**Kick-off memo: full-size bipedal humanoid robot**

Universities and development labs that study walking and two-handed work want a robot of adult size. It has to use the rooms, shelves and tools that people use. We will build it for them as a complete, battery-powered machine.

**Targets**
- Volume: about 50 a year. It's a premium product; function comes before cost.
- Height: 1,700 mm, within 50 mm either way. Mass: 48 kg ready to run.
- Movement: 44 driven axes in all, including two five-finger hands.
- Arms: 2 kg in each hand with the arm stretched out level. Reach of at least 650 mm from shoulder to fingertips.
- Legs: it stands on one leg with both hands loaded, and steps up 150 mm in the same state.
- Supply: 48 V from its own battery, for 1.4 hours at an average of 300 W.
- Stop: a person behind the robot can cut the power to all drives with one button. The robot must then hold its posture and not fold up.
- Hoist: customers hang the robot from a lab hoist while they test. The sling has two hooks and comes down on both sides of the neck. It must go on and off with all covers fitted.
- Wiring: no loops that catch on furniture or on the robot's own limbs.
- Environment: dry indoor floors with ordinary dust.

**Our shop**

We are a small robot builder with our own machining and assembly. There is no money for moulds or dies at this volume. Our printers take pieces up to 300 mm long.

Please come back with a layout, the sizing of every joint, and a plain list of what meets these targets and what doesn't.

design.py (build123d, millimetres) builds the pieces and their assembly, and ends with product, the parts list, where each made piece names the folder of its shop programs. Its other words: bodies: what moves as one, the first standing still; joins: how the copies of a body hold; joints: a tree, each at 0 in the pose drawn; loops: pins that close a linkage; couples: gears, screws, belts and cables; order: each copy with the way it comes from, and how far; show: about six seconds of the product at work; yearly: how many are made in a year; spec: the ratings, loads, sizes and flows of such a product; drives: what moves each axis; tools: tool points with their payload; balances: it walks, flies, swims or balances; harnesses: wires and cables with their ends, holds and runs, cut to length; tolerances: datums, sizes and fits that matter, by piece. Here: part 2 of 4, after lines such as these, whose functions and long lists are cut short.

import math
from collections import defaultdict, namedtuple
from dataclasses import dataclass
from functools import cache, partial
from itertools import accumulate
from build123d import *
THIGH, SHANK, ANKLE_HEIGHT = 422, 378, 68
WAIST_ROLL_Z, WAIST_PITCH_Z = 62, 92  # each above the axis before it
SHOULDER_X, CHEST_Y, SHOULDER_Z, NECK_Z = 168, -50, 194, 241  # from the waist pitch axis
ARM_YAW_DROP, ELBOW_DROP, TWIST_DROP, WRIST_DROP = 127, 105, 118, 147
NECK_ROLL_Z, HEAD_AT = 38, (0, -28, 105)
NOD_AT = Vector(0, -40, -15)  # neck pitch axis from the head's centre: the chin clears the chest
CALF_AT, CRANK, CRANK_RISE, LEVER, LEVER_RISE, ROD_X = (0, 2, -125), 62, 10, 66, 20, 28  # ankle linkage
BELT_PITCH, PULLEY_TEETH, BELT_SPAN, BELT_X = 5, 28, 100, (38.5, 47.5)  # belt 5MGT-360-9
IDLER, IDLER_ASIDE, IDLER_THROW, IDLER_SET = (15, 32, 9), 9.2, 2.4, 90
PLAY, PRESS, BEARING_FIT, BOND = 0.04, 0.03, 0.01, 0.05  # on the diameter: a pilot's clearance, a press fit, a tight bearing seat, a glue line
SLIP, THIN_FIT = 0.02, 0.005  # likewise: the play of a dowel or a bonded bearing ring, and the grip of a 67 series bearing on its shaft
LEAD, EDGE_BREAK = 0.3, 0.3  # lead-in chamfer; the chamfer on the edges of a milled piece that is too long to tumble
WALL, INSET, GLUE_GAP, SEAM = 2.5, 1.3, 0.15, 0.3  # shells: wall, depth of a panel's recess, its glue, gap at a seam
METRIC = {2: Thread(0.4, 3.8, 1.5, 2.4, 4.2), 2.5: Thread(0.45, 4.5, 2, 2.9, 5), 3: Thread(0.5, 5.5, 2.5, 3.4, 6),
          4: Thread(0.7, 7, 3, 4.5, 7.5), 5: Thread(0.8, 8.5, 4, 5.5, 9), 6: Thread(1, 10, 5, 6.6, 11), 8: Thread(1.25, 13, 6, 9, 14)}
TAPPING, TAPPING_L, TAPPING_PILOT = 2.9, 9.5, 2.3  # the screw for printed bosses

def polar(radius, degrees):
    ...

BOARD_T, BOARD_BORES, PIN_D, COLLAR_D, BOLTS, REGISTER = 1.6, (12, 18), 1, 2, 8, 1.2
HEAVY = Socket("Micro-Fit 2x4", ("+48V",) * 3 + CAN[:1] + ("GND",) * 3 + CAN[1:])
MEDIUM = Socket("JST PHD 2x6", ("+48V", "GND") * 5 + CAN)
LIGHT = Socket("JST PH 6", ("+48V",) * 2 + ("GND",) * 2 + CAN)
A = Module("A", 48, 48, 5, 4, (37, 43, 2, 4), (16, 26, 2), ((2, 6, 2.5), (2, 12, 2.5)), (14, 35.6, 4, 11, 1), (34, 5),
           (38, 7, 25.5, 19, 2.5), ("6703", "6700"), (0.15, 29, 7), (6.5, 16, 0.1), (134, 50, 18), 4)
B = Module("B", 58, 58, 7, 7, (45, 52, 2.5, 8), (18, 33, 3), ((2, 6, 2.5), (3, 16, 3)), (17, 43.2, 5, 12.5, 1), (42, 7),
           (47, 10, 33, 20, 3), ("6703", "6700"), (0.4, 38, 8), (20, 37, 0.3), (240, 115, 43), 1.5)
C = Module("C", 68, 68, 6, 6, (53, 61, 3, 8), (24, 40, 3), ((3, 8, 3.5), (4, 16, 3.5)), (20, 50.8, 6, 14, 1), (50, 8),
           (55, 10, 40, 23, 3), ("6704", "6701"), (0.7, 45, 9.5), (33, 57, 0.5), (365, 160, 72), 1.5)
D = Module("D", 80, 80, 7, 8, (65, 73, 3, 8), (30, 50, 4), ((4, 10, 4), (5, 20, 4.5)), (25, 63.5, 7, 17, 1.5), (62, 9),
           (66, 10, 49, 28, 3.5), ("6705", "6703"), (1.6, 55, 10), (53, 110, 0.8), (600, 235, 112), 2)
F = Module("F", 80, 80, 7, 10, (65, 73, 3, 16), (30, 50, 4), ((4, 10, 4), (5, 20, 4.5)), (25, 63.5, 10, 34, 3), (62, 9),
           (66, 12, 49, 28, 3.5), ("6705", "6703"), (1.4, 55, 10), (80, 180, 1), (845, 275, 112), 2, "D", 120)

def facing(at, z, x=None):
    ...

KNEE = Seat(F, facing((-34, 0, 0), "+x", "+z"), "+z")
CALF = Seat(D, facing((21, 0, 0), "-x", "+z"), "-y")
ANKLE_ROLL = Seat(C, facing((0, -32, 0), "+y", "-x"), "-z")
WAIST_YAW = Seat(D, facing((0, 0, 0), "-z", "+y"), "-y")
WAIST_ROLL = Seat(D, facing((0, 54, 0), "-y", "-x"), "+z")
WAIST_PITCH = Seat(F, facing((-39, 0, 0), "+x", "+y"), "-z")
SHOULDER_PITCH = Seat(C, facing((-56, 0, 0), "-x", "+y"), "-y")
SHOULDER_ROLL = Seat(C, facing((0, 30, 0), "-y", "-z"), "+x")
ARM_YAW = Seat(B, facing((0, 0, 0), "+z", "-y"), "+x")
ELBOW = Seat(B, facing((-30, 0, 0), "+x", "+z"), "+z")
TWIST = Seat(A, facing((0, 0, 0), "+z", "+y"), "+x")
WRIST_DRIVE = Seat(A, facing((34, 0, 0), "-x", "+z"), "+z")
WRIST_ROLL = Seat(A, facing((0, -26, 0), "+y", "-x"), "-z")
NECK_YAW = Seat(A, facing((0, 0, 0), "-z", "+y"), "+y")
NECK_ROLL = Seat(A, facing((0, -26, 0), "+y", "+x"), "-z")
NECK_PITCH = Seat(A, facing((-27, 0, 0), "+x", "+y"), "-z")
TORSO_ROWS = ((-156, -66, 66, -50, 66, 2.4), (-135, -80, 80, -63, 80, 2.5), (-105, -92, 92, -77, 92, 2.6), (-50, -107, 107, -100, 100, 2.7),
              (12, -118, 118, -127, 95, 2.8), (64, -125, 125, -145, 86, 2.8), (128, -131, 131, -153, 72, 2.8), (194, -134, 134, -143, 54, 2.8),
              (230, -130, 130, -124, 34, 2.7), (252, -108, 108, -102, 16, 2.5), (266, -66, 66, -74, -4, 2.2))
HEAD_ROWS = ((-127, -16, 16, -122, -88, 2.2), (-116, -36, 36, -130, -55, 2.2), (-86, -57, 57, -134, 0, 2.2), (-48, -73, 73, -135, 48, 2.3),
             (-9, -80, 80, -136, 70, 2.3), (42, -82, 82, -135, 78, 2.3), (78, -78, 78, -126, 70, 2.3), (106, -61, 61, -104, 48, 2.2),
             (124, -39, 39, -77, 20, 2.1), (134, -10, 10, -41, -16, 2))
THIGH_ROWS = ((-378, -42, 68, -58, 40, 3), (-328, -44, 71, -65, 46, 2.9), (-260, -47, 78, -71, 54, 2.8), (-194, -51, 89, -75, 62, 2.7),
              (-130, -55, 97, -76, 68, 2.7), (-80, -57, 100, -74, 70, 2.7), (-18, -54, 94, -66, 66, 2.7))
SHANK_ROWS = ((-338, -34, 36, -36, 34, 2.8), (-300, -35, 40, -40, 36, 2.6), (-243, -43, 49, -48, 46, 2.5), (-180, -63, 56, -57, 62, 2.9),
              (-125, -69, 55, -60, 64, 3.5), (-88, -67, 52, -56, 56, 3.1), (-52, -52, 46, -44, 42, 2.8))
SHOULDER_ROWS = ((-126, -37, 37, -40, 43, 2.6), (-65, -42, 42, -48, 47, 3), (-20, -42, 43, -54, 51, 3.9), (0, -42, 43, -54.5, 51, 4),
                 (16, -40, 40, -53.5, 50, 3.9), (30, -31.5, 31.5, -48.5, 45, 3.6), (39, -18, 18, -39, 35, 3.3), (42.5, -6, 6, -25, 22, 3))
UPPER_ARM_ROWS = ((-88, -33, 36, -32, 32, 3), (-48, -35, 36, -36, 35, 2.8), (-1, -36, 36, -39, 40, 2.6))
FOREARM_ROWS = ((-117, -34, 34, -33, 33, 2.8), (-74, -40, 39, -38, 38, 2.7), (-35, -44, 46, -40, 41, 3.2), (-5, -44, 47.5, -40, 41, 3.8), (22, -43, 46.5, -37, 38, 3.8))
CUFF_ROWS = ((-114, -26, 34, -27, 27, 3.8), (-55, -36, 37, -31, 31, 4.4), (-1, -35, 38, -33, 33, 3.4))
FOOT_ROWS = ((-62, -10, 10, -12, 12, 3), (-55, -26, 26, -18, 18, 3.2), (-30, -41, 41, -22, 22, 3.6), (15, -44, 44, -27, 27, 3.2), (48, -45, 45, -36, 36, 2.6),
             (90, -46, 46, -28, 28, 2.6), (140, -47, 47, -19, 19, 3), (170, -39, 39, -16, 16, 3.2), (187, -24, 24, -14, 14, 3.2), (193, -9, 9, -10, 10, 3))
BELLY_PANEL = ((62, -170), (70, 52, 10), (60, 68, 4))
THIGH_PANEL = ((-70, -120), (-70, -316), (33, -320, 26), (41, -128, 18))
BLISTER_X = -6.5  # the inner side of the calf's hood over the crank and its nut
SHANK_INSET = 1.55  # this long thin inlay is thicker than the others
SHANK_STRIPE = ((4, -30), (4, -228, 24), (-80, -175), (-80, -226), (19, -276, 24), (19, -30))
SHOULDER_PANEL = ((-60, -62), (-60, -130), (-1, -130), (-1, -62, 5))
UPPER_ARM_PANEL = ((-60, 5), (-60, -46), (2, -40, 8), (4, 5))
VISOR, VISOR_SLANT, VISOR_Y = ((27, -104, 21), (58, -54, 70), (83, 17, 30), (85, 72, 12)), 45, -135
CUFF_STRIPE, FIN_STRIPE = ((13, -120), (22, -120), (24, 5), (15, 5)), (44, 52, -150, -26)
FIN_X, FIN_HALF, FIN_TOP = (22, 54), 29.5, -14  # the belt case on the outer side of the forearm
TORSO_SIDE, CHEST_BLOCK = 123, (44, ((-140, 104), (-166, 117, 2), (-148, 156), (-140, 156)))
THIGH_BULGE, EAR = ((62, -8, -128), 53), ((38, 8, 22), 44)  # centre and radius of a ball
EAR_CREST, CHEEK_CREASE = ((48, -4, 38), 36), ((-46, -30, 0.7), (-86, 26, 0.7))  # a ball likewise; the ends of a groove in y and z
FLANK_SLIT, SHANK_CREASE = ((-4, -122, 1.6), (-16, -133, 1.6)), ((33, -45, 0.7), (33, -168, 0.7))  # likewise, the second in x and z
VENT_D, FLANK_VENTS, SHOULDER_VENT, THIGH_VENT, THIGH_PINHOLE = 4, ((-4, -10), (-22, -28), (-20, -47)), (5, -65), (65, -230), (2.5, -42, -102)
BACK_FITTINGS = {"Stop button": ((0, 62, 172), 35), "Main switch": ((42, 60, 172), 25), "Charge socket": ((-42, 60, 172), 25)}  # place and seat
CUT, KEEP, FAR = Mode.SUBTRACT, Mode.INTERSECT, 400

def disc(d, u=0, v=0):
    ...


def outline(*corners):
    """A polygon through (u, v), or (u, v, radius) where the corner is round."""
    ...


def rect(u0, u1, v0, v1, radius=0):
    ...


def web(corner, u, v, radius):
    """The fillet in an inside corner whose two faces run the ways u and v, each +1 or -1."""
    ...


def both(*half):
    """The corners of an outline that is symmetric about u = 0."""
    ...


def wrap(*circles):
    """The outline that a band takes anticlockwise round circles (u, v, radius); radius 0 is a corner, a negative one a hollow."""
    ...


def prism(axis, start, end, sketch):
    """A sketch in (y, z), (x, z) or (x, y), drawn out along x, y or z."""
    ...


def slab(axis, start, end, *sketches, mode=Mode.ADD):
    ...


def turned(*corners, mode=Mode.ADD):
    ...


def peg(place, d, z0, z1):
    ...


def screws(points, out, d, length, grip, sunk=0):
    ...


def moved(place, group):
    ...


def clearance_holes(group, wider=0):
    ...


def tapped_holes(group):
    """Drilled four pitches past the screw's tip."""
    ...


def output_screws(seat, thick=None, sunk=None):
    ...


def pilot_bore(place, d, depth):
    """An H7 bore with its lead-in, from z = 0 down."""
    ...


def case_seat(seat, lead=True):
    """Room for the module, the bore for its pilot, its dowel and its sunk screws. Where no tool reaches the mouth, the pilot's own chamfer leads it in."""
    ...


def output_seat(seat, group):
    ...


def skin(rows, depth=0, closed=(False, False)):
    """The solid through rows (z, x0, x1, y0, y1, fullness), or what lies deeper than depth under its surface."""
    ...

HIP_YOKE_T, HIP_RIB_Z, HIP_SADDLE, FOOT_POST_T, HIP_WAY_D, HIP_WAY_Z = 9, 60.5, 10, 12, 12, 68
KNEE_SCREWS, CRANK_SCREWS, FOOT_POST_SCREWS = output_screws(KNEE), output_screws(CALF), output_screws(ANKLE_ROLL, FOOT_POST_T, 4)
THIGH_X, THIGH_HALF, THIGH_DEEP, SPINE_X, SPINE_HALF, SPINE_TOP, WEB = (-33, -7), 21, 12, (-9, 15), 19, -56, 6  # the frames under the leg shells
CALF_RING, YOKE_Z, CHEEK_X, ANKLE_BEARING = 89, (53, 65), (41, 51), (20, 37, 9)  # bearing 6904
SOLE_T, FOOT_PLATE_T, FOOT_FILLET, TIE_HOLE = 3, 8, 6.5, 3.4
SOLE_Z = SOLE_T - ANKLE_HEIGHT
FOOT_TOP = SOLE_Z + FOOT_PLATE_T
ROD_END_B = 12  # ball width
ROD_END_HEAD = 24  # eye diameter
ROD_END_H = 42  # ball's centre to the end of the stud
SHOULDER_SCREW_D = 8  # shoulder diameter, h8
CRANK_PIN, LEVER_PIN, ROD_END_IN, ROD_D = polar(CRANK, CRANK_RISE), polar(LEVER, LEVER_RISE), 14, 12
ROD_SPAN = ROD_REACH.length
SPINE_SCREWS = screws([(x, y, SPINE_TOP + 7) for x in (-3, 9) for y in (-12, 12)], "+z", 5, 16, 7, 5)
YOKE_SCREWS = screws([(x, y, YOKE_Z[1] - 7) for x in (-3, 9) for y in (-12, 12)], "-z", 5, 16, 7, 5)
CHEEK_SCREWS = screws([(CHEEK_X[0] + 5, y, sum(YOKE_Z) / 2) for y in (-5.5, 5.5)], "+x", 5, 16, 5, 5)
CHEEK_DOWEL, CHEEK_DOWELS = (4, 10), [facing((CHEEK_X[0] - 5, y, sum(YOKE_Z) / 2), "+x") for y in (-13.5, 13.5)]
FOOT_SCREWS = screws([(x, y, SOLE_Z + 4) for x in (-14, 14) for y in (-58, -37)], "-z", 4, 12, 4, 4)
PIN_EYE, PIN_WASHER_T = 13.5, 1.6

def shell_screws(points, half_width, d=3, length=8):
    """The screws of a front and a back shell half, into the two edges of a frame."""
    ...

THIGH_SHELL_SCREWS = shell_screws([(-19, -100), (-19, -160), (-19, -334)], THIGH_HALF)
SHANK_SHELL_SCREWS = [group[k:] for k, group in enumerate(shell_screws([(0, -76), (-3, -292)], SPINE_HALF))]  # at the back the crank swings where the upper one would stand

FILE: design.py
def make_knee_bracket():
    face = KNEE.place.position.X
    outer, top = face - F.plate_t, SPINE_TOP + 12
    with BuildPart() as bracket:
        slab("x", outer, face, wrap((0, 0, 31), (-31, SPINE_TOP, 0), (31, SPINE_TOP, 0)))
        slab("z", SPINE_TOP, top, wrap((0, 0, 34), (face, 31, 0), (face, -31, 0)))
        slab("x", outer, 40, outline(*both((20, SPINE_TOP), (35, top - 1), (35, 40))), mode=KEEP)
        slab("y", -40, 40, outline((outer, top - 2), (outer, SPINE_TOP), (face, SPINE_TOP)), mode=CUT)  # it stands inside the shank shell
        output_seat(KNEE, KNEE_SCREWS)
        clearance_holes(SPINE_SCREWS)
        slab("x", outer, outer + 4, rect(-4, 4, SPINE_TOP, 0), mode=CUT)  # cable groove
    return bracket.part


@cache
def make_shank_frame():
    x0, x1 = SPINE_X
    bottom = YOKE_Z[1] - SHANK
    with BuildPart() as frame:
        with BuildSketch(Plane.YZ.offset(x0)) as side:
            add(rect(-SPINE_HALF, SPINE_HALF, bottom, SPINE_TOP))
            with Locations(CALF_AT[1:]):
                Circle(CALF_RING / 2)
            fillet(side.vertices().filter_by(lambda v: abs(abs(v.X) - SPINE_HALF) < 0.01 and bottom + 1 < v.Y < SPINE_TOP - 1), 6.5)
        extrude(amount=x1 - x0)
        slab("x", x1, CALF.place.position.X - 1, disc(CALF_RING, *CALF_AT[1:]))
        case_seat(CALF.at(*CALF_AT))
        slab("x", x0, x1 - WEB, *[rect(WEB - SPINE_HALF, SPINE_HALF - WEB, low, high, 6.5) for high, low in ((-178, -227), (-231, -286))], mode=CUT)
        tapped_holes(SPINE_SCREWS + moved(Pos(0, 0, -SHANK), YOKE_SCREWS) + sum(SHANK_SHELL_SCREWS, []))
    return frame.part


def make_ankle_yoke():
    d, length = CHEEK_DOWEL
    with BuildPart() as yoke:
        slab("z", *YOKE_Z, rect(-CHEEK_X[0], CHEEK_X[0], 1 - SPINE_HALF, SPINE_HALF - 1))
        clearance_holes(YOKE_SCREWS)
        for turn in (Rot(0, 0, 0), Rot(0, 0, 180)):
            tapped_holes(moved(turn, CHEEK_SCREWS))
            add([peg(turn * place, d - SLIP, -1.5, length) for place in CHEEK_DOWELS], mode=CUT)
    return yoke.part


def make_ankle_cheek():
    _, outside, width = ANKLE_BEARING
    with BuildPart() as cheek:
        slab("x", *CHEEK_X, wrap((0, 0, 23), (SPINE_HALF - 4, YOKE_Z[1] - 4, 4), (4 - SPINE_HALF, YOKE_Z[1] - 4, 4)))
        pilot_bore(facing((CHEEK_X[0], 0, 0), "-x"), outside + PLAY, width - 0.4)
        slab("x", *CHEEK_X, disc(outside - 4), mode=CUT)
        clearance_holes(CHEEK_SCREWS)
        add([peg(place, CHEEK_DOWEL[0] + SLIP, 0, 20) for place in CHEEK_DOWELS], mode=CUT)
    return cheek.part


def trunnion(way, shoulder, end, d):
    place = facing((0, 0, 0), way)
    add([peg(place, d + 3, 0, shoulder), peg(place, d + BEARING_FIT, 0, end - LEAD), place * Solid.make_cone((d + BEARING_FIT) / 2, (d + BEARING_FIT) / 2 - LEAD, LEAD, Plane.XY.offset(end - LEAD))])


@cache
def make_ankle_gimbal():
    """A sleeve round the roll module with two trunnions, and the lever for the push rod."""
    with BuildPart() as gimbal:
        slab("y", ANKLE_ROLL.place.position.Y + 1, 32, outline((16, -37, 20), (39.5, -15), (39.5, 24), (16, 37, 20), (-16, 37, 20), (-39.5, 15), (-39.5, -15), (-16, -37, 20)))
        slab("y", 14, 32, rect(-50, 27, -50, 50), rect(-50, 50, -50, -15), mode=CUT)  # what stays is the lever's root
        slab("x", 34.5, 39.5, wrap((32, -15, 0), (38, -12, 0), (*LEVER_PIN, 9), (47, 32, -8), (38, 27, 0), (32, 27, 0)))
        slab("x", 39.5, ROD_X + ROD_END_B / 2 + PIN_EYE, wrap((31, -9, 4), (*LEVER_PIN, 9)))
        slab("x", ROD_X + ROD_END_B / 2, 35, disc(15, *LEVER_PIN))
        for way in ("+x", "-x"):
            trunnion(way, CHEEK_X[0] - 0.5, CHEEK_X[1] - 1.5, ANKLE_BEARING[0])
        case_seat(ANKLE_ROLL)
        slab("x", ROD_X, FAR, disc(SHOULDER_SCREW_D + SLIP, *LEVER_PIN), mode=CUT)
    return gimbal.part


@cache
def make_ankle_crank():
    """The rod swings in the plane of its hub, so the arm steps inward to carry the pin."""
    face, seat = CALF.place.position.X, ROD_X - ROD_END_B / 2
    knuckle = *polar(CRANK - 9, CRANK_RISE + 15), 9
    with BuildPart() as crank:
        slab("x", SPINE_X[1] + 1, face, wrap((*polar(40, CRANK_RISE), 10), (*CRANK_PIN, 9), knuckle, (*polar(40, CRANK_RISE + 16), 12)))
        slab("x", seat - PIN_EYE, face, wrap((*polar(40, CRANK_RISE + 4), 7), (*CRANK_PIN, 9), (*polar(CRANK - 10, CRANK_RISE + 7), 7)))
        slab("x", 0, face, disc(CALF_RING + 1.6), mode=CUT)
        slab("x", face, face + D.plate_t, wrap((0, 0, 30), knuckle))
        slab("x", face, FAR, disc(ROD_END_HEAD + 1.6, *CRANK_PIN), mode=CUT)
        slab("x", face, seat, disc(13, *CRANK_PIN))
        output_seat(CALF, CRANK_SCREWS)
        slab("x", 0, seat, disc(SHOULDER_SCREW_D + SLIP, *CRANK_PIN), mode=CUT)
    return crank.part


def make_push_rod():
    length = ROD_SPAN - 2 * (ROD_END_H - ROD_END_IN)
    with BuildPart() as rod:
        Cylinder(ROD_D / 2, length)
        with Locations(Plane.XY.offset(length / 2), Plane.YX.offset(length / 2)):
            Hole(4, ROD_END_IN + 5)
    return rod.part


def make_foot_post():
    """The ankle's pitch moment bends it at its root: the front runs into the base in a wide fillet, and the back has no corner."""
    face, half, root = ANKLE_ROLL.place.position.Y, 22, FOOT_TOP + 14
    front, blend = face - FOOT_POST_T, root + FOOT_FILLET + 1
    with BuildPart() as post:
        slab("y", front, face, wrap((0, 0, 27), (-half, blend, 0), (half, blend, 0)))
        slab("x", -half, half, outline((face, FOOT_TOP), (face, blend), (front, blend), (front, root, FOOT_FILLET), (-64, root, 3), (-64, FOOT_TOP)))
        output_seat(ANKLE_ROLL, FOOT_POST_SCREWS)
        tapped_holes(FOOT_SCREWS)
    return post.part


FOOT_COVER_SCREWS = screws([(x, y, FOOT_TOP - WALL) for x in (-24, 24) for y in (-100, 20)], "-z", TAPPING, TAPPING_L, WALL)


def footprint(inside):
    return wrap((0, 20, 38 - inside), (0, -145, 45 - inside))


def make_foot_plate():
    with BuildPart() as plate:
        slab("z", SOLE_Z, FOOT_TOP, footprint(6))
        slab("z", SOLE_Z + 3, FOOT_TOP, *[rect(x, x + 26, -162, -108, 8) for x in (-28, 2)], rect(-17, 17, -104, -68, 8), rect(-17, 17, -24, 40, 8), mode=CUT)
        clearance_holes(FOOT_SCREWS + [s._replace(d=3, sunk=FOOT_PLATE_T - WALL) for s in FOOT_COVER_SCREWS])
    return plate.part


def make_sole():
    with BuildPart() as sole:
        extrude(footprint(1), SOLE_T)
        add([peg(Pos(0, 0, ANKLE_HEIGHT) * s.place, 8, 0, 20) for s in FOOT_SCREWS + FOOT_COVER_SCREWS], mode=CUT)  # the screws come out through it
    return sole.part


# ---------------------------------------------------------------- waist, torso frame and neck
WAIST_T = 12  # both plates of the waist cross
WAIST_YAW_SCREWS, WAIST_ROLL_SCREWS, WAIST_PITCH_SCREWS = output_screws(WAIST_YAW, 14, 0), output_screws(WAIST_ROLL, WAIST_T, 6), output_screws(WAIST_PITCH, WAIST_T, 6)
NECK_YAW_SCREWS, NECK_ROLL_SCREWS, NECK_PITCH_SCREWS = output_screws(NECK_YAW, 5, 0), output_screws(NECK_ROLL), output_screws(NECK_PITCH)
FRAME_HALF, FRAME_T, DECK_Z = 40, 4, (48, 56)  # the two chest plates stand either side of the shoulder axis
FRAME_OUT = FRAME_HALF + FRAME_T
HOIST_X = 55  # the two eyes for the sling stand beside the neck, where its rope ends
HOIST_EYES = screws([(x, 0, 12) for x in (-HOIST_X, HOIST_X)], "+z", 8, 13, 0)
FRAME_HOLES = ((48, 52), (68, 52), (106.5, SHOULDER_Z - 23), (106.5, SHOULDER_Z + 23), (20, NECK_Z - 5))
FRAME_SCREWS = [screws([(side * x, CHEST_Y + way * FRAME_OUT, z) for x, z in FRAME_HOLES for side in (1, -1)], out, 4, 12, FRAME_T) for way, out in ((-1, "-y"), (1, "+y"))]
TRAY_Z, TRAY_HOLES, SPACER_L = 108, [(x, z) for x in (-55, 55) for z in (-35, 35)], 6  # computer in front, power board behind
CHEST_SHELL_HOLES = ((-18, 169), (18, 169), (-72, 62), (72, 62))
TORSO_SHELL_SCREWS = [moved(Pos(0, CHEST_Y, 0), group) for group in shell_screws(CHEST_SHELL_HOLES, FRAME_OUT, length=6)]
POWER_SOCKETS = {"left leg": (-26, -31), "right leg": (-7, -31), "waist": (-45, -31), "left arm": (-38, 34), "right arm": (37, 34), "neck": (-3, 34),
                 "upper battery": (71, 20), "lower battery": (71, 2), "stop": (14, 35), "computer": (62, -24), "buses": (26, -34.5)}  # pin 1 of J1 to J11
CHAINS = {"left leg": (HEAVY, 30), "right leg": (HEAVY, 30), "waist": (HEAVY, 20), "left arm": (MEDIUM, 15), "right arm": (MEDIUM, 15), "neck": (LIGHT, 4)}  # socket and fuse, A
BATTERY, COMPUTER, COMPUTER_BASE, POWER_BOARD, IMU, CAMERA = (156, 76, 98), (100, 80, 30), (120, 80, 2), (156, 80), (24, 24, 12), (90, 25, 25)
BATTERY_SCREWS = screws([(x, CHEST_Y + y, DECK_Z[0]) for x in (-58, 58) for y in (-24, 24)], "-z", 4, 14, 8)
IMU_AT, CAMERA_AT, HEAD_DECK_Z = (0, 20, DECK_Z[1]), (0, -92, 36), (29, 36)
IMU_SCREWS = screws([(x, IMU_AT[1], IMU_AT[2] + 2) for x in (-16, 16)], "+z", 3, 8, 2)
CAMERA_SCREWS = screws([(x, CAMERA_AT[1], HEAD_DECK_Z[0]) for x in (-22.5, 22.5)], "-z", 3, 10, 7)
HEAD_SHELL_SCREWS = screws([(x, 45 + WALL, z) for x in (-18, 18) for z in (sum(HEAD_DECK_Z) / 2, 72)], "+y", 3, 8, WALL)


def make_waist_yoke():
    back, hub = WAIST_ROLL.place.position.Y - 1, WAIST_YAW_SCREWS[0].grip
    with BuildPart() as yoke:
        slab("z", 0, hub, wrap((0, 0, 31), (31, back, 0), (-31, back, 0)))
        slab("y", back - D.ring_t, back, wrap((0, WAIST_ROLL_Z, 42), (-43, 48, 0), (43, 48, 0)))
        slab("y", 29, back, outline(*both((31, 0), (31, hub, 12), (43, 36, 12), (43, 48))))  # saddle under the roll module
        output_seat(WAIST_YAW, WAIST_YAW_SCREWS)
        case_seat(WAIST_ROLL.at(0, 0, WAIST_ROLL_Z))
        slab("z", 6, hub, rect(-40, 40, -6.2, 6.2), mode=CUT)  # cable grooves
    return yoke.part


def make_waist_cross():
    front, face = WAIST_ROLL.place.position.Y, WAIST_PITCH.place.position.X
    back, outer, top = front + WAIST_T, face - WAIST_T, WAIST_PITCH_Z + 8
    with BuildPart() as cross:
        slab("y", front, back, wrap((0, 0, 31), (face + 14, top, 0), (outer, top, 0), (outer, 28, 0)))
        slab("x", outer, face, wrap((0, WAIST_PITCH_Z, 31), (front - 16, 28, 0), (front, 28, 0), (front, top, 0), (front - 8, top + 11, -11)))
        slab("z", 28, top, web((face, front), 1, -1, 10.5))
        output_seat(WAIST_ROLL, WAIST_ROLL_SCREWS)
        output_seat(WAIST_PITCH.at(0, 0, WAIST_PITCH_Z), moved(Pos(0, 0, WAIST_PITCH_Z), WAIST_PITCH_SCREWS))
        slab("x", outer, face, disc(TIE_HOLE, 27, 59), disc(TIE_HOLE, 33, 65), mode=CUT)
    return cross.part


def make_torso_base():
    x, (z0, z1) = WAIST_PITCH.place.position.X + 1, DECK_Z
    y0, y1 = CHEST_Y - FRAME_HALF, CHEST_Y + FRAME_HALF
    with BuildPart() as base:
        slab("x", x, x + 12, wrap((0, 0, 43), (40, z0, 0), (-62, z0, 0), (-62, z0 - 22, 0)))
        slab("z", z0, z1, outline((-75, y0), (75, y0), (75, y1), (24, y1, 6.5), (24, 40, 6), (x, 40), (x, y1, 3.4), (-75, y1)))
        case_seat(WAIST_PITCH)
        slab("z", z0, z1, rect(-14, 42, y0 + 14, y1 - 14, 10.5), mode=CUT)
        clearance_holes(BATTERY_SCREWS)
        tapped_holes(sum(FRAME_SCREWS, IMU_SCREWS))
    return base.part


def make_chest_plate():
    """Front and back are alike."""
    with BuildPart() as plate:
        slab("y", 0, FRAME_T, outline(*both((42.5, 62, 6.5), (42.5, 47), (78, 47, 4), (78, 135, 20), (111, 163, 6), (111, 222, 4), (45, 228, 20), (28, NECK_Z, 4))))
        slab("y", 0, FRAME_T, rect(-46, 46, 76, 152, 10), rect(28, 90, 176, 212, 10), rect(-90, -28, 176, 212, 10), rect(-14, 14, 170, 206, 8), mode=CUT)
        slab("y", 0, FRAME_T, disc(TIE_HOLE, -4, 212), disc(TIE_HOLE, 4, 212), mode=CUT)
        slab("y", 0, FRAME_T, *[disc(METRIC[4].clear, side * x, z) for x, z in FRAME_HOLES for side in (1, -1)], mode=CUT)
        slab("y", 0, FRAME_T, *[disc(3, x, TRAY_Z + z) for x, z in TRAY_HOLES], *[disc(3, x, z) for x, z in CHEST_SHELL_HOLES], mode=CUT)
    return plate.part


def make_shoulder_mount():
    face = SHOULDER_PITCH.place.position.X - 1
    with BuildPart() as mount:
        slab("x", face - 9, face, outline(*both((18, -37, 10), (FRAME_HALF, -28), (FRAME_HALF, 28), (18, 37, 10))))
        case_seat(SHOULDER_PITCH)
        tapped_holes(moved(Pos(-SHOULDER_X, -CHEST_Y, -SHOULDER_Z), sum(FRAME_SCREWS, [])))
    return mount.part


def make_neck_mount():
    with BuildPart() as mount:
        slab("z", -9, -1, outline(*both((28, -FRAME_HALF), (HOIST_X + 11, -9, 10), (HOIST_X + 11, 9, 10), (28, FRAME_HALF))))
        add([peg(s.place, 20, -14, 0) for s in HOIST_EYES])
        add([peg(s.place, s.d, -30, 0) for s in HOIST_EYES], mode=CUT)
        case_seat(NECK_YAW)
        tapped_holes(moved(Pos(0, -CHEST_Y, -NECK_Z), sum(FRAME_SCREWS, [])))
    return mount.part


def make_neck_yoke():
    front = NECK_ROLL.place.position.Y + 1
    with BuildPart() as yoke:
        slab("z", 0, NECK_YAW_SCREWS[0].grip, wrap((0, 0, 17), (-17, front, 0), (17, front, 0)))
        slab("y", front, front + A.ring_t, wrap((0, NECK_ROLL_Z, 25), (-25, 7, -8), (-17, 0, 0), (17, 0, 0), (25, 7, -8)))
        output_seat(NECK_YAW, NECK_YAW_SCREWS)
        case_seat(NECK_ROLL.at(0, 0, NECK_ROLL_Z))
    return yoke.part


def make_neck_cross():
    back, face, (_, y, z) = NECK_ROLL.place.position.Y, NECK_PITCH.place.position.X, NOD_AT + HEAD_AT
    front, outer = back - A.plate_t, face - A.plate_t
    with BuildPart() as cross:
        slab("y", front, back, wrap((0, 0, 22), (face + 4, 45, 0), (outer, 45, 0), (outer, -14, 0)))
        slab("x", outer, face, wrap((y, z, 17), (front - 10, 46, -10), (front, -8, 0), (4, -3, 5), (4, 56, 5)))
        slab("x", outer, face, rect(-9, 2, 2, 52, 5.2), mode=CUT)
        output_seat(NECK_ROLL, NECK_ROLL_SCREWS)
        output_seat(NECK_PITCH.at(0, y, z), moved(Pos(0, y, z), NECK_PITCH_SCREWS))
    return cross.part


def make_head_carrier():
    x, (_, y, z), (z0, z1) = NECK_PITCH.place.position.X + 1, NOD_AT, HEAD_DECK_Z
    with BuildPart() as carrier:
        slab("x", x, x + A.ring_t, wrap((y, z, 25), (y + 25, z0, 0), (y - 25, z0, 0)))
        slab("z", z0, z1, rect(x, -x, -100, 45, 3))
        slab("z", z0, z1, rect(-16, 18, -82, -32, 6.5), rect(-16, 18, -24, 31, 6.5), mode=CUT)
        slab("y", 38, 45, outline(*both((22, z1), (22, 76), (14, 76), (14, z1 + 4, 6.5))))  # posts for the shell
        case_seat(NECK_PITCH.at(*NOD_AT))
        clearance_holes(CAMERA_SCREWS)
        tapped_holes(HEAD_SHELL_SCREWS)
    return carrier.part


# ---------------------------------------------------------------- arms
SHOULDER_T, ARM_SADDLE_Y, ARM_SPINE_Y = 10, 11, 42  # the bracket's back plate; front and back of the upper arm link
SHOULDER_PITCH_SCREWS, SHOULDER_ROLL_SCREWS = output_screws(SHOULDER_PITCH, 6, 0), output_screws(SHOULDER_ROLL, SHOULDER_T, 4)
ARM_YAW_SCREWS, ELBOW_SCREWS = output_screws(ARM_YAW, 8, 0), output_screws(ELBOW)
TWIST_SCREWS, WRIST_ROLL_SCREWS = output_screws(TWIST, 6, 0), output_screws(WRIST_ROLL)
PULLEY_SCREWS = output_screws(WRIST_DRIVE, 14, 4)
WRIST_DRIVE_Z, FORK_X, WRIST_BEARING = BELT_SPAN - WRIST_DROP, (28, 33), (20, 36, 8)  # crossed roller bearing 20 x 36 x 8
PULLEY_D, FLATS = PULLEY_TEETH * BELT_PITCH / math.pi - 1.14, 14
AXLE_SCREW = screws([(46, 0, 0)], "+x", 4, 12, 3, 3)
IDLER_X, IDLER_AT = BELT_X[0] + 0.2, Vector(polar(IDLER_THROW, IDLER_SET)) + (IDLER_ASIDE, -BELT_SPAN / 2)  # its centre from the driving pulley, in y and z
IDLER_SCREW = screws([(45.5, 0, 0)], "+x", 5, 20, 45.5 - FORK_X[1], 3)
HAND_Z = -47
HAND_SCREWS = screws([(x, y, HAND_Z + 4) for x in (-9, 9) for y in (-9, 9)], "+z", 3, 10, 4)
SHOULDER_SHELL_SCREWS = [screws([(x, ARM_SADDLE_Y - WALL, -42) for x in (-11, 11)], "-y", 3, 8, WALL), screws([(0, ARM_SPINE_Y + WALL, z) for z in (-56, -74)], "+y", 3, 8, WALL)]
UPPER_ARM_SHELL_SCREWS = shell_screws([(-24, -55), (-24, -66)], 11, 2.5)
FOREARM_SHELL_SCREWS = shell_screws([(-27.5, -76), (-27.5, -94)], 13, 2.5)
CUFF_SHELL_SCREWS = shell_screws([(30, -84), (30, -104)], 16, 2.5)


def make_shoulder_bracket():
    x, y = SHOULDER_PITCH.place.position.X, SHOULDER_ROLL.place.position.Y
    back = y + SHOULDER_T
    with BuildPart() as bracket:
        slab("x", x, x + C.plate_t, wrap((0, 0, 25), (y, -25, 0), (y, 25, 0)))
        slab("y", y, back, wrap((0, 0, 25), (x, 25, 0), (x, -25, 0)))
        output_seat(SHOULDER_PITCH, SHOULDER_PITCH_SCREWS)
        output_seat(SHOULDER_ROLL, SHOULDER_ROLL_SCREWS)
        slab("y", y, back, rect(x + 7, x + 22, -3.5, 3.5, 3.2), mode=CUT)  # cable way
        slab("y", back - 3.5, back, rect(x + 14, 0, -3.5, 3.5), rect(x + 14, -22.5, -7, 7, 3.2), mode=CUT)
    return bracket.part


def make_upper_arm_link():
    """A saddle under the roll module, and a tapering spine behind the yaw module that spreads toward its ring."""
    back, low, ledge = SHOULDER_ROLL.place.position.Y - 1, 1 - ARM_YAW_DROP, -45.5
    with BuildPart() as link:
        slab("y", back - C.ring_t, back, wrap((0, 0, 35), (-35, -14, 0), (35, -14, 0)))
        slab("y", ARM_SADDLE_Y, back, outline(*both((27, ledge, 12), (35, -26, 12), (35, -14))))
        slab("x", -16, 16, outline((back, -33), (back, ledge), (29.5, ledge), (29.5, low), (38, low), (ARM_SPINE_Y, -82), (ARM_SPINE_Y, -42), (37, -33)))
        slab("z", low, low + B.ring_t, wrap((0, 0, 30), (24, 33, 0), (-24, 33, 0)))
        slab("y", 29.5, 33, outline(*both((24, low), (24, low + 12), (16, low + 32, 10.5), (16, low + 40))))
        case_seat(SHOULDER_ROLL)
        case_seat(ARM_YAW.at(0, 0, -ARM_YAW_DROP), lead=False)
        tapped_holes(sum(SHOULDER_SHELL_SCREWS, []))
    return link.part


def make_elbow_bracket():
    x = ELBOW.place.position.X + 1
    with BuildPart() as bracket:
        slab("z", -ARM_YAW_SCREWS[0].grip, 0, wrap((0, 0, 21), (x, 11, 0), (x, -11, 0)))
        with BuildSketch(Plane.YZ.offset(x)) as side:
            Rectangle(22, ELBOW_DROP, align=(Align.CENTER, Align.MAX))
            with Locations((0, -ELBOW_DROP)):
                add(wrap((0, 0, 30), (0, 2.5, 29)))
            fillet(side.vertices().filter_by(lambda v: abs(abs(v.X) - 11) < 0.01 and v.Y < -1), 10.5)
        extrude(amount=10.5)
        slab("x", x + B.ring_t, 0, rect(-40, 40, -FAR, 18 - ELBOW_DROP), mode=CUT)
        output_seat(ARM_YAW, ARM_YAW_SCREWS)
        case_seat(ELBOW.at(0, 0, -ELBOW_DROP))
        tapped_holes(sum(UPPER_ARM_SHELL_SCREWS, []))
    return bracket.part


def make_forearm_link():
    face, low = ELBOW.place.position.X, 1 - TWIST_DROP
    with BuildPart() as link:
        slab("x", face - B.plate_t, face, wrap((0, 0, 21), (-23, -36, -10), (-13, -56, 0), (13, -56, 0), (23, -36, -10)))
        slab("y", -13, 13, outline((face + 5.5, -38), (face - 2, -38), (face - 2, -104), (face, low), (face + 5.5, low)))
        slab("z", low, low + A.ring_t, wrap((0, 0, 25), (face, 13, 0), (face, -13, 0)))
        output_seat(ELBOW, ELBOW_SCREWS)
        for turn in (0, 180):  # the dowel stands on the other side in the right arm
            case_seat(TWIST._replace(place=Rot(0, 0, turn) * TWIST.place).at(0, 0, -TWIST_DROP), lead=False)
        tapped_holes(sum(FOREARM_SHELL_SCREWS, []))
        slab("x", face - B.plate_t, face - 2, rect(-2, 2, -60, 0), mode=CUT)  # cable groove
    return link.part


def make_wrist_fork():
    """A channel: its two flanges run round the module and fade out above the gimbal."""
    (x0, x1), (_, outside, width), inner = FORK_X, WRIST_BEARING, 16.5
    idler = WRIST_DRIVE_Z - BELT_SPAN / 2
    with BuildPart() as fork:
        with BuildSketch(Plane.YZ.offset(inner)) as side:
            Rectangle(32, WRIST_DROP, align=(Align.CENTER, Align.MAX))
            add([disc(52.6, 0, WRIST_DRIVE_Z), disc(outside + 6, 0, -WRIST_DROP)])
            fillet(side.vertices().filter_by(lambda v: abs(abs(v.X) - 16) < 0.01 and v.Y < -1), 6.5)
        extrude(amount=x1 - inner)
        slab("y", -30, 30, outline((0, -80), (0, -FAR), (x0, -FAR), (x0, -114, 6.5), (23, -104), (inner, -80)), mode=CUT)
        slab("x", inner, x0, rect(-11, 11, idler + 7, -76, 6.5), mode=CUT)
        slab("z", -TWIST_SCREWS[0].grip, 0, wrap((0, 0, 16), (x0, -16, 0), (x0, 16, 0)))
        slab("x", x0, x0 + width + 1.2, disc(outside + 6, 0, -WRIST_DROP))
        pilot_bore(facing((x0, 0, -WRIST_DROP), "-x"), outside - PRESS, width)
        slab("x", x0, x0 + width + 1.2, disc(outside - 4, 0, -WRIST_DROP), mode=CUT)
        output_seat(TWIST, TWIST_SCREWS)
        case_seat(WRIST_DRIVE.at(0, 0, WRIST_DRIVE_Z))
        tapped_holes(sum(CUFF_SHELL_SCREWS, moved(Pos(0, IDLER_ASIDE, idler), IDLER_SCREW)))
    return fork.part


def make_idler_eccentric():
    """A spanner on its foot turns it about the screw until the belt is taut; the screw, open between the pulleys, then clamps it."""
    bore, _, width = IDLER
    with BuildPart() as eccentric:
        slab("x", FORK_X[1], IDLER_X, disc(bore + 4.5, IDLER_THROW))
        slab("x", FORK_X[1], IDLER_X, rect(-20, 20, -8.5, 8.5), mode=KEEP)
        slab("x", IDLER_X, IDLER_X + width - 0.2, disc(bore - BOND, IDLER_THROW))
        clearance_holes(IDLER_SCREW)
    return eccentric.part


def make_wrist_gimbal():
    with BuildPart() as gimbal:
        slab("y", WRIST_ROLL.place.position.Y + 1, 12, wrap((0, 0, 26), (27.5, -12, 0), (27.5, 12, 0)))
        slab("x", 0, FORK_X[0], disc(WRIST_BEARING[0] + 3))
        slab("x", 0, FORK_X[0] + WRIST_BEARING[2] - 0.2, disc(WRIST_BEARING[0] + BEARING_FIT))
        slab("x", FORK_X[0], 42.8, rect(-FLATS / 2, FLATS / 2, -FLATS / 2, FLATS / 2, 3.2))  # square for the pulley
        case_seat(WRIST_ROLL)
        tapped_holes(AXLE_SCREW)
    return gimbal.part


def pulley_teeth(start, flange):
    """Grooves for the 5MGT belt beside one flange: the two pulleys have theirs on opposite sides. The groove is one arc"""
    with BuildSketch() as teeth:
        Circle(PULLEY_D / 2)
        with PolarLocations(PULLEY_D / 2 + 1.6, PULLEY_TEETH):
            SlotCenterToCenter(4, 3.3, mode=CUT)
        fillet(teeth.vertices().filter_by(lambda v: math.hypot(v.X, v.Y) > PULLEY_D / 2 - 0.01), 0.3)
    slab("x", start, BELT_X[1] + 0.5, teeth.sketch)
    slab("x", flange, flange + 1, disc(PULLEY_D + 4))


def make_drive_pulley():
    with BuildPart() as pulley:
        pulley_teeth(BELT_X[0], BELT_X[0] - 1)
        slab("x", WRIST_DRIVE.place.position.X, BELT_X[0], disc(A.flange_d))
        output_seat(WRIST_DRIVE, PULLEY_SCREWS)
    return pulley.part


def make_wrist_pulley():
    half = FLATS / 2 + 0.06
    with BuildPart() as pulley:
        pulley_teeth(BELT_X[0] - 0.5, BELT_X[1] + 0.5)
        slab("x", FORK_X[0] + WRIST_BEARING[2], BELT_X[0], disc(WRIST_BEARING[0] + 4))
        slab("x", FORK_X[0], 43, rect(-half, half, -half, half, 2.8), mode=CUT)
        clearance_holes(AXLE_SCREW)
    return pulley.part


def make_hand_adapter():
    face = WRIST_ROLL.place.position.Y
    with BuildPart() as adapter:
        slab("y", face - A.plate_t, face, wrap((0, 0, 21), (-27, HAND_Z + 14, -10), (-17, HAND_Z, 0), (17, HAND_Z, 0), (27, HAND_Z + 14, -10)))
        slab("z", HAND_Z, HAND_Z + 4, outline(*both((13, face), (13, 14, 4))))
        output_seat(WRIST_ROLL, WRIST_ROLL_SCREWS)
        clearance_holes(HAND_SCREWS)
    return adapter.part


def make_power_board():
    with BuildPart() as board:
        extrude(rect(-POWER_BOARD[0] / 2, POWER_BOARD[0] / 2, -POWER_BOARD[1] / 2, POWER_BOARD[1] / 2), BOARD_T)
        slab("z", 0, BOARD_T, *[disc(3.2, *p) for p in TRAY_HOLES], mode=CUT)
    return board.part


# ---------------------------------------------------------------- shells
FRONT, BACK = 0, 1
OPEN, DOME, SHUT = (False, False), (False, True), (True, True)
TORSO_SEAM = ((-300, -FAR), (-56, -119), (10, -66), (10, 40), (CHEST_Y, 160), (CHEST_Y, FAR))  # y, z
HEAD_SEAM, SHOULDER_SEAM, VISOR_RIM = -18, 19, 8
# The long shells are printed in sections, which lap at these heights. They are bonded with epoxy, filled and sanded, and then painted as one
THIGH_CUTS, TORSO_FRONT_CUTS, TORSO_BACK_CUTS = (-186,), (-42, 103), (-6, 130)
LAP, LAP_T, LAP_ROOT, LAP_END = 15, 1.5, 7, 4  # the tongue behind such a joint: length, thickness, its root on the lower section, how far it stops from the seam

# Where a cut leaves a wall at a shallow angle, the edge is taken back to a land of about 1, so that it prints and doesn't chip.
# Lips of counterbores: x and z of the screw, the y at which the lip ends, and the way out through the skin in degrees
TORSO_LIPS, HEAD_LIPS, THIGH_LIPS = ((88, 254, -23, 73), (98, -58, 39, -12), (112, 15, 23, -6)), ((70, 70, 16, 12), (38, 112, 14, 58)), ((76, -200, 35, -11),)
# Behind the knee, on the thigh and on the shank, in x and z; on the hood over the crank and beside the push rod in y and z
THIGH_LAND, SHANK_LAND = ((-32, -382), (-13, -364, 28), (39, -364, 28), (58, -382)), ((-38, -51), (-24, -65, 20), (0, -65), (0, -51))
HOOD_LAND, ROD_SLOT_LAND = (60, 90, -95, -80), ((52, -200), (36, -238), (15.5, -312), (90, -312), (90, -200))
# Inside the arch over the back of the waist: half of it in x and z
ARCH_LAND = ((68, -140), (77.5, -114, 60), (77.5, -71, 12), (60, -68))
# On the inner and the outer side of the forearm's window, in y and z
FOREARM_LANDS = {-1: ((-29, 10), (-29, -14), (-23, -56, 12), (-33, -68)), 1: ((-33, 10), (-33, -16), (-23, -57, 12), (-33, -68))}


def seam_screws(points, y=0):
    """Tapping screws from the back half into the front one."""
    return screws([(x, y + WALL, z) for x, z in points], "+y", TAPPING, TAPPING_L, WALL)


# For each pair of halves: the screws into the frame from the front, those from the back, and those across the seam
THIGH_FIXING = THIGH_SHELL_SCREWS[FRONT][::2], THIGH_SHELL_SCREWS[BACK][1:], seam_screws([(76, -200), (54, -335)])
SHANK_FIXING = *SHANK_SHELL_SCREWS, seam_screws([(41, -64), (-44, -195), (42, -225)])
SHOULDER_FIXING, UPPER_ARM_FIXING = (*SHOULDER_SHELL_SCREWS, []), (*UPPER_ARM_SHELL_SCREWS, seam_screws([(27, -20)]))
FOREARM_FIXING, CUFF_FIXING = (*FOREARM_SHELL_SCREWS, seam_screws([(31, -72)])), (*CUFF_SHELL_SCREWS, seam_screws([(-26, -11)]))
TORSO_FIXING = (TORSO_SHELL_SCREWS[FRONT][:2], TORSO_SHELL_SCREWS[BACK][2:],
                seam_screws([(-88, 254), (88, 254)], CHEST_Y) + seam_screws([(-98, -58), (98, -58), (-112, 15), (112, 15)], 10))
HEAD_FIXING = [], HEAD_SHELL_SCREWS, seam_screws([(-70, 70), (70, 70), (-38, 112), (38, 112)], HEAD_SEAM)


def side_of(seam, half):
    seam = seam if isinstance(seam, tuple) else ((seam, -FAR), (seam, FAR))
    way = 1 if half == BACK else -1
    return prism("x", -FAR, FAR, outline(*[(y + way * SEAM / 2, z) for y, z in seam], (way * FAR, FAR), (way * FAR, -FAR)))


def shell_half(whole, core, half, fixing, seam=0):
    """One half of a hollow shell with its screw bosses, which end at the solid core."""
    add(whole & side_of(seam, half))
    sunk, piloted = (fixing[BACK] + fixing[2], []) if half == BACK else (fixing[FRONT], fixing[2])
    sizes = [METRIC.get(s.d, METRIC[3]) for s in sunk]
    bosses = [peg(s.place, size.sink + 3, -s.grip, FAR) for s, size in zip(sunk, sizes)] + [peg(s.place, 7.5, -FAR, -s.grip) for s in piloted]
    add(core & Compound(bosses))
    add([peg(s.place, size.sink, 0, FAR) + peg(s.place, size.clear, -s.grip, 0) for s, size in zip(sunk, sizes)]
        + [peg(s.place, TAPPING_PILOT, -s.length - 2, -s.grip) for s in piloted], mode=CUT)


def blunt_lips(lips, sides=(1, -1)):
    """Opens the mouth of each counterbore outward, as a notch of its own width."""
    radius = METRIC[3].sink / 2
    for x, z, y, way in lips:
        u, v = polar(2 * radius, way)
        slab("y", y, FAR, *[wrap((side * x, z, radius), (side * (x + u), z + v, radius)) for side in sides], mode=CUT)


def recess(core, corners, back):
    add(prism("y", -FAR, back, outline(*corners)) - core, mode=CUT)


def inset(rows, closed, corners, back, depth=INSET):
    """The panel that is bonded into such a recess."""
    add((skin(rows, 0, closed) & prism("y", -FAR, back - SEAM, shrunk(corners, SEAM))) - skin(rows, depth - GLUE_GAP, closed))


def shrunk(corners, by):
    with BuildSketch() as sketch:
        add(outline(*corners))
        offset(amount=-by)
    return sketch.sketch


def keep_section(cuts, number, under, half, seam=0):
    """One section of a shell's half, with the tongue that locates the next one and carries bending across to it. under gives what lies at a depth under the skin."""
    low, top = (-FAR, *cuts, FAR)[number:number + 2]
    slab("z", low, top, disc(2 * FAR), mode=KEEP)
    if top in cuts:
        band = prism("z", top - LAP_ROOT, top + LAP, disc(2 * FAR)) & Pos(0, LAP_END if half == BACK else -LAP_END) * side_of(seam, half)
        rebate = prism("z", top, FAR, disc(2 * FAR)) - under(WALL + GLUE_GAP)
        add((under(WALL - 0.5) & band) - under(WALL + GLUE_GAP + LAP_T) - rebate)


def ball(centre, radius):
    return Pos(*centre) * Rot(0, 0, 180 * (centre[0] > 0)) * Solid.make_sphere(radius)


def waist_arch():
    """The torso's lower edge."""
    slab("x", -FAR, FAR, outline((-150, -92), (-52, -116, 30), (-20, -143, 25), (44, -143, 25), (80, -66, 30), (150, -62), (150, -FAR), (-150, -FAR)), mode=CUT)


def torso_skin(depth):
    """With the flats beside the shoulders."""
    return skin(TORSO_ROWS, depth, DOME) & prism("x", depth - TORSO_SIDE, TORSO_SIDE - depth, disc(2 * FAR))


@cache
def torso_shell():
    with BuildPart() as shell:
        add(torso_skin(0))
        add(torso_skin(WALL), mode=CUT)
        slab("x", -FAR, FAR, disc(96, CHEST_Y, SHOULDER_Z), mode=CUT)
        slab("z", 200, FAR, wrap((0, -52, 44), (0, -98, 26)), rect(-HOIST_X - 11, HOIST_X + 11, CHEST_Y - 20, CHEST_Y + 20, 10), mode=CUT)  # collar, with room for the hoist's eyes
        slab("x", -FAR, FAR, wrap(*FLANK_SLIT), mode=CUT)
        waist_arch()
    return shell.part


@cache
def torso_front():
    core = skin(TORSO_ROWS, INSET, DOME)
    with BuildPart() as shell:
        shell_half(torso_shell(), core, FRONT, TORSO_FIXING, TORSO_SEAM)
        add(prism("x", -CHEST_BLOCK[0], CHEST_BLOCK[0], outline(*CHEST_BLOCK[1])) - core)
        recess(core, both(*BELLY_PANEL), 0)
    return shell.part


def make_torso_front(section):
    with BuildPart() as shell:
        add(torso_front())
        keep_section(TORSO_FRONT_CUTS, section, torso_skin, FRONT, TORSO_SEAM)
        slab("x", -FAR, FAR, *[disc(VENT_D, *at) for at in FLANK_VENTS], mode=CUT)
    return shell.part


@cache
def torso_back():
    core = skin(TORSO_ROWS, INSET, DOME)
    with BuildPart() as shell:
        shell_half(torso_shell(), core, BACK, TORSO_FIXING, TORSO_SEAM)
        blunt_lips(TORSO_LIPS)
        slab("y", 30, FAR, outline(*both(*ARCH_LAND)), mode=CUT)
        slab("x", -FAR, FAR, rect(-FAR, -49, -FAR, 0), mode=CUT)
        for at, seat in BACK_FITTINGS.values():
            place = facing(at, "+y")
            add(peg(place, seat + 2 * WALL, -10, 8))
            add([peg(place, seat, 0, 20), peg(place, seat, -20, -WALL), peg(place, 16.2, -WALL, 0)], mode=CUT)
        add([prism("y", 40, FAR, rect(x - 2, x + 2, 71, 121, 1.9)) for x in range(-40, 41, 10)], mode=CUT)  # vents
    return shell.part


def make_torso_back(section):
    with BuildPart() as shell:
        add(torso_back())
        keep_section(TORSO_BACK_CUTS, section, torso_skin, BACK, TORSO_SEAM)
    return shell.part


def make_belly_panel():
    with BuildPart() as panel:
        inset(TORSO_ROWS, DOME, both(*BELLY_PANEL), 0)
        add(side_of(TORSO_SEAM, FRONT), mode=KEEP)
        waist_arch()
    return panel.part


@cache
def head_shell():
    with BuildPart() as shell:
        add(skin(HEAD_ROWS, 0, SHUT))
        for (x, y, z), radius in (EAR, EAR_CREST):
            add([ball((side * x, y, z), radius) for side in (1, -1)])
        add(skin(HEAD_ROWS, WALL, SHUT), mode=CUT)
        slab("x", -FAR, FAR, outline((-108, -135), (-34, -56, 30), (-26, -16, 14), (120, 0), (120, -135)), mode=CUT)  # jaw line
    return shell.part


def visor_room(inside=0):
    """What lies within the visor's edge, or further inside it than this."""
    half = [(-FAR / 4, VISOR[0][1]), *VISOR, (-FAR / 4, VISOR[-1][1])]
    cheek = Pos(0, VISOR_Y) * Rot(0, 0, VISOR_SLANT) * prism("y", -FAR / 4, FAR / 4, shrunk(half, inside) if inside else outline(*half))
    return cheek & cheek.mirror(Plane.YZ)


def make_head_front():
    core = skin(HEAD_ROWS, INSET, SHUT)
    with BuildPart() as shell:
        shell_half(head_shell(), core, FRONT, HEAD_FIXING, HEAD_SEAM)
        add(visor_room() - core, mode=CUT)
        add(prism("x", -FAR, FAR, wrap(*CHEEK_CREASE)) - core, mode=CUT)
        add(visor_room(VISOR_RIM), mode=CUT)
    return shell.part


def make_head_back():
    with BuildPart() as shell:
        shell_half(head_shell(), skin(HEAD_ROWS, INSET, SHUT), BACK, HEAD_FIXING, HEAD_SEAM)
        blunt_lips(HEAD_LIPS)
    return shell.part


def make_visor():
    with BuildPart() as visor:
        add((skin(HEAD_ROWS, 0, SHUT) & visor_room(SEAM)) - skin(HEAD_ROWS, WALL, SHUT))
        add(skin(HEAD_ROWS, INSET - GLUE_GAP, SHUT) - visor_room(VISOR_RIM + SEAM), mode=CUT)
    return visor.part


@cache
def thigh_shell():
    centre, radius = THIGH_BULGE
    with BuildPart() as shell:
        add([skin(THIGH_ROWS), ball(centre, radius)])
        add(skin(THIGH_ROWS, WALL) + ball(centre, radius - WALL), mode=CUT)
        slab("y", -FAR, FAR, outline((-80, -78), (-2, -74, 50), (52, -26, 25), (120, -34), (120, 0), (-80, 0)), mode=CUT)
        slab("x", -FAR, FAR, outline((5, 0), (50, -128, 40), (120, -140), (120, 0)), outline((20, -390), (70, -390), (70, -326)), mode=CUT)  # room for hip and knee to fold
        slab("y", -FAR, -20, outline((-8, -390), (90, -390), (90, -354), (4, -354, 8)), mode=CUT)  # over the knee cheek
    return shell.part


@cache
def thigh_half(half):
    core = skin(THIGH_ROWS, INSET)
    with BuildPart() as shell:
        shell_half(thigh_shell(), core, half, THIGH_FIXING)
        if half == FRONT:
            recess(core, THIGH_PANEL, -12)
            slab("y", -FAR, 0, disc(VENT_D, *THIGH_VENT), disc(*THIGH_PINHOLE), mode=CUT)
        else:
            blunt_lips(THIGH_LIPS, (1,))
            slab("y", 0, FAR, outline(*THIGH_LAND), mode=CUT)
    return shell.part


@cache
def make_thigh_shell(half, section):
    with BuildPart() as shell:
        add(thigh_half(half))
        keep_section(THIGH_CUTS, section, partial(skin, THIGH_ROWS), half)
    return shell.part


@cache
def make_thigh_panel():
    with BuildPart() as panel:
        inset(THIGH_ROWS, OPEN, THIGH_PANEL, -12)
    return panel.part


@cache
def shank_shell():
    def blister(inside):
        """Over the ankle crank"""
        side = wrap((34, -82, 23 - inside), (6, -196, 20 - inside), (40, -174, 18 - inside), (30, -134, 50 - inside), (30, -114, 50 - inside))
        return prism("x", BLISTER_X + inside, 43 - inside, side) & prism("z", -FAR, 0, rect(-FAR, 43 - inside, -FAR, 81 - inside, 12 - inside))

    with BuildPart() as shell:
        add([skin(SHANK_ROWS), blister(0)])
        add(skin(SHANK_ROWS, WALL) + blister(WALL), mode=CUT)
        slab("x", -FAR, FAR, outline((22, -40), (80, -100), (80, -40)), disc(108, 0, -SHANK), rect(-21, 80, -FAR, YOKE_Z[1] + 2 - SHANK, 3), mode=CUT)
        slab("x", ROD_X - 8, ROD_X + 8, rect(0, 90, -FAR, -150), mode=CUT)  # slots for the push rod and its upper end
        slab("x", BLISTER_X + WALL, ROD_X + 8, rect(24, 90, -80, 0), mode=CUT)
    return shell.part


@cache
def make_shank_shell(half):
    core = skin(SHANK_ROWS, INSET)
    with BuildPart() as shell:
        shell_half(shank_shell(), core, half, SHANK_FIXING)
        if half == FRONT:
            recess(skin(SHANK_ROWS, SHANK_INSET), SHANK_STRIPE, -4)
            add(prism("y", -FAR, 0, wrap(*SHANK_CREASE)) - core, mode=CUT)
        else:
            slab("x", ROD_X, FAR, rect(24, 90, -69, 0), outline(*ROD_SLOT_LAND), mode=CUT)  # the top screw's boss ends ahead of the hood
            slab("x", BLISTER_X + WALL, 40.2, rect(*HOOD_LAND), mode=CUT)
            slab("y", 24, FAR, outline(*SHANK_LAND), mode=CUT)
    return shell.part


@cache
def make_shank_inlay():
    with BuildPart() as panel:
        inset(SHANK_ROWS, OPEN, SHANK_STRIPE, -4, SHANK_INSET)
    return panel.part


def make_foot_cover():
    lying = Pos(0, 0, SOLE_Z - 1) * Rot(90, 0, 0)
    with BuildPart() as cover:
        add(lying * skin(FOOT_ROWS, 0, SHUT))
        add(lying * skin(FOOT_ROWS, 2, SHUT), mode=CUT)
        slab("z", -FAR, SOLE_Z + SEAM, disc(2 * FAR), mode=CUT)
        add(lying * skin(FOOT_ROWS, 1, SHUT) & Compound([peg(s.place, 7.5, -60, -s.grip) for s in FOOT_COVER_SCREWS]))
        add([peg(s.place, TAPPING_PILOT, -s.length - 1, -s.grip) for s in FOOT_COVER_SCREWS], mode=CUT)
        slab("z", SOLE_Z, 0, outline(*both((30, -45), (30, -26, 10), (16, 16, 10))), mode=CUT)  # post and gimbal stand in it
    return cover.part


@cache
def shoulder_shell():
    with BuildPart() as shell:
        add(skin(SHOULDER_ROWS, 0, DOME))
        add(skin(SHOULDER_ROWS, WALL, DOME), mode=CUT)
        slab("y", SHOULDER_SEAM, FAR, outline((-60, -54), (0, -32, 25), (60, -14), (60, 60), (-60, 60)), mode=CUT)  # the shoulder bracket swings here
    return shell.part


@cache
def make_shoulder_shell(half):
    core = skin(SHOULDER_ROWS, INSET, DOME)
    with BuildPart() as shell:
        shell_half(shoulder_shell(), core, half, SHOULDER_FIXING, SHOULDER_SEAM)
        if half == FRONT:
            recess(core, SHOULDER_PANEL, -4)
            slab("y", -FAR, 0, disc(VENT_D, *SHOULDER_VENT), mode=CUT)
    return shell.part


@cache
def make_shoulder_panel():
    with BuildPart() as panel:
        inset(SHOULDER_ROWS, DOME, SHOULDER_PANEL, -4)
    return panel.part


@cache
def upper_arm_shell():
    with BuildPart() as shell:
        add(skin(UPPER_ARM_ROWS))
        add(skin(UPPER_ARM_ROWS, WALL), mode=CUT)
        slab("x", -FAR, FAR, disc(64, 0, -ELBOW_DROP), mode=CUT)
        slab("x", 20, FAR, rect(-9, 9, -ELBOW_DROP, 42 - ELBOW_DROP, 6), mode=CUT)  # over the elbow module's plug
        slab("x", -FAR, -23, rect(-FAR, -12, -FAR, 39 - ELBOW_DROP, 4), mode=CUT)  # the forearm link folds up here
    return shell.part


@cache
def make_upper_arm_shell(half):
    core = skin(UPPER_ARM_ROWS, INSET)
    with BuildPart() as shell:
        shell_half(upper_arm_shell(), core, half, UPPER_ARM_FIXING)
        if half == FRONT:
            recess(core, UPPER_ARM_PANEL, -4)
    return shell.part


@cache
def make_upper_arm_panel():
    with BuildPart() as panel:
        inset(UPPER_ARM_ROWS, OPEN, UPPER_ARM_PANEL, -4)
    return panel.part


@cache
def forearm_shell():
    with BuildPart() as shell:
        add(skin(FOREARM_ROWS))
        add(skin(FOREARM_ROWS, WALL), mode=CUT)
        slab("x", -FAR, FAR, outline((-60, -24), (0, 26, 26), (60, -30), (60, 40), (-60, 40)), mode=CUT)  # ears beside the elbow
        slab("y", -FAR, 0, outline(*both((38.5, -70, 22), (38.5, 40))), mode=CUT)  # deep enough for the elbow to fold
    return shell.part


@cache
def make_forearm_shell(half):
    with BuildPart() as shell:
        shell_half(forearm_shell(), skin(FOREARM_ROWS, INSET), half, FOREARM_FIXING)
        if half == FRONT:
            for side, land in FOREARM_LANDS.items():
                slab("x", 0, side * FAR, outline(*land, (-60, land[-1][1]), (-60, land[0][1])), mode=CUT)
    return shell.part


def fin(inside):
    half = FIN_HALF - inside
    return prism("x", FIN_X[0] + inside, FIN_X[1] - inside, wrap((0, -WRIST_DROP, half - 0.5), (half - 14, FIN_TOP - inside - 14, 14), (14 - half, FIN_TOP - inside - 14, 14)))


@cache
def cuff_shell():
    with BuildPart() as shell:
        add([skin(CUFF_ROWS), fin(0)])
        add(skin(CUFF_ROWS, WALL) + fin(WALL), mode=CUT)
        slab("x", -FAR, FORK_X[1] + 3, wrap((0, -WRIST_DROP, 45), (-45, -FAR, 0), (45, -FAR, 0)), mode=CUT)  # the gimbal swings here
    return shell.part


@cache
def make_cuff_shell(half):
    core = skin(CUFF_ROWS, INSET)
    with BuildPart() as shell:
        shell_half(cuff_shell(), fin(INSET) + core, half, CUFF_FIXING)
        if half == FRONT:
            recess(core, CUFF_STRIPE, -10)
            add(prism("y", -FAR, -10, rect(*FIN_STRIPE, 3)) - fin(INSET), mode=CUT)
    return shell.part


@cache
def make_cuff_inlay():
    with BuildPart() as panel:
        inset(CUFF_ROWS, OPEN, CUFF_STRIPE, -10)
        slab("x", -FAR, FAR, disc(90, 0, -WRIST_DROP), mode=CUT)
    return panel.part


def make_belt_case_inlay():
    with BuildPart() as panel:
        x0, x1, z0, z1 = FIN_STRIPE
        add((fin(0) & prism("y", -FAR, -10, rect(x0 + SEAM, x1 - SEAM, z0 + SEAM, z1 - SEAM, 3 - SEAM))) - fin(INSET - GLUE_GAP))
    return panel.part


# ---------------------------------------------------------------- bought parts
KNUCKLE, FINGER_Y, FINGER_W = (6, -146), {"index": -30, "middle": -10, "ring": 10, "little": 30}, 16
THUMB_AT, THUMB_PIVOT, THUMB_TURN, THUMB_BEND = (-12, -32, 0), (-30, -106), 35, 30
FITTING_L = 24
FINGER, THUMB = (44, 34, 40), (30, 26, 15)  # first and second segment, and the bend between them


def make_cap_screw(d, length):
    size = METRIC[d]
    with BuildPart() as screw:
        turned((0, -length), (d, -length), (d, 0), (size.head, 0), (size.head, d), (0, d))
        with BuildSketch(Plane.XY.offset(d)):
            RegularPolygon(size.key / 2, 6, major_radius=False)
        extrude(amount=-0.55 * d, mode=CUT)
    return screw.part
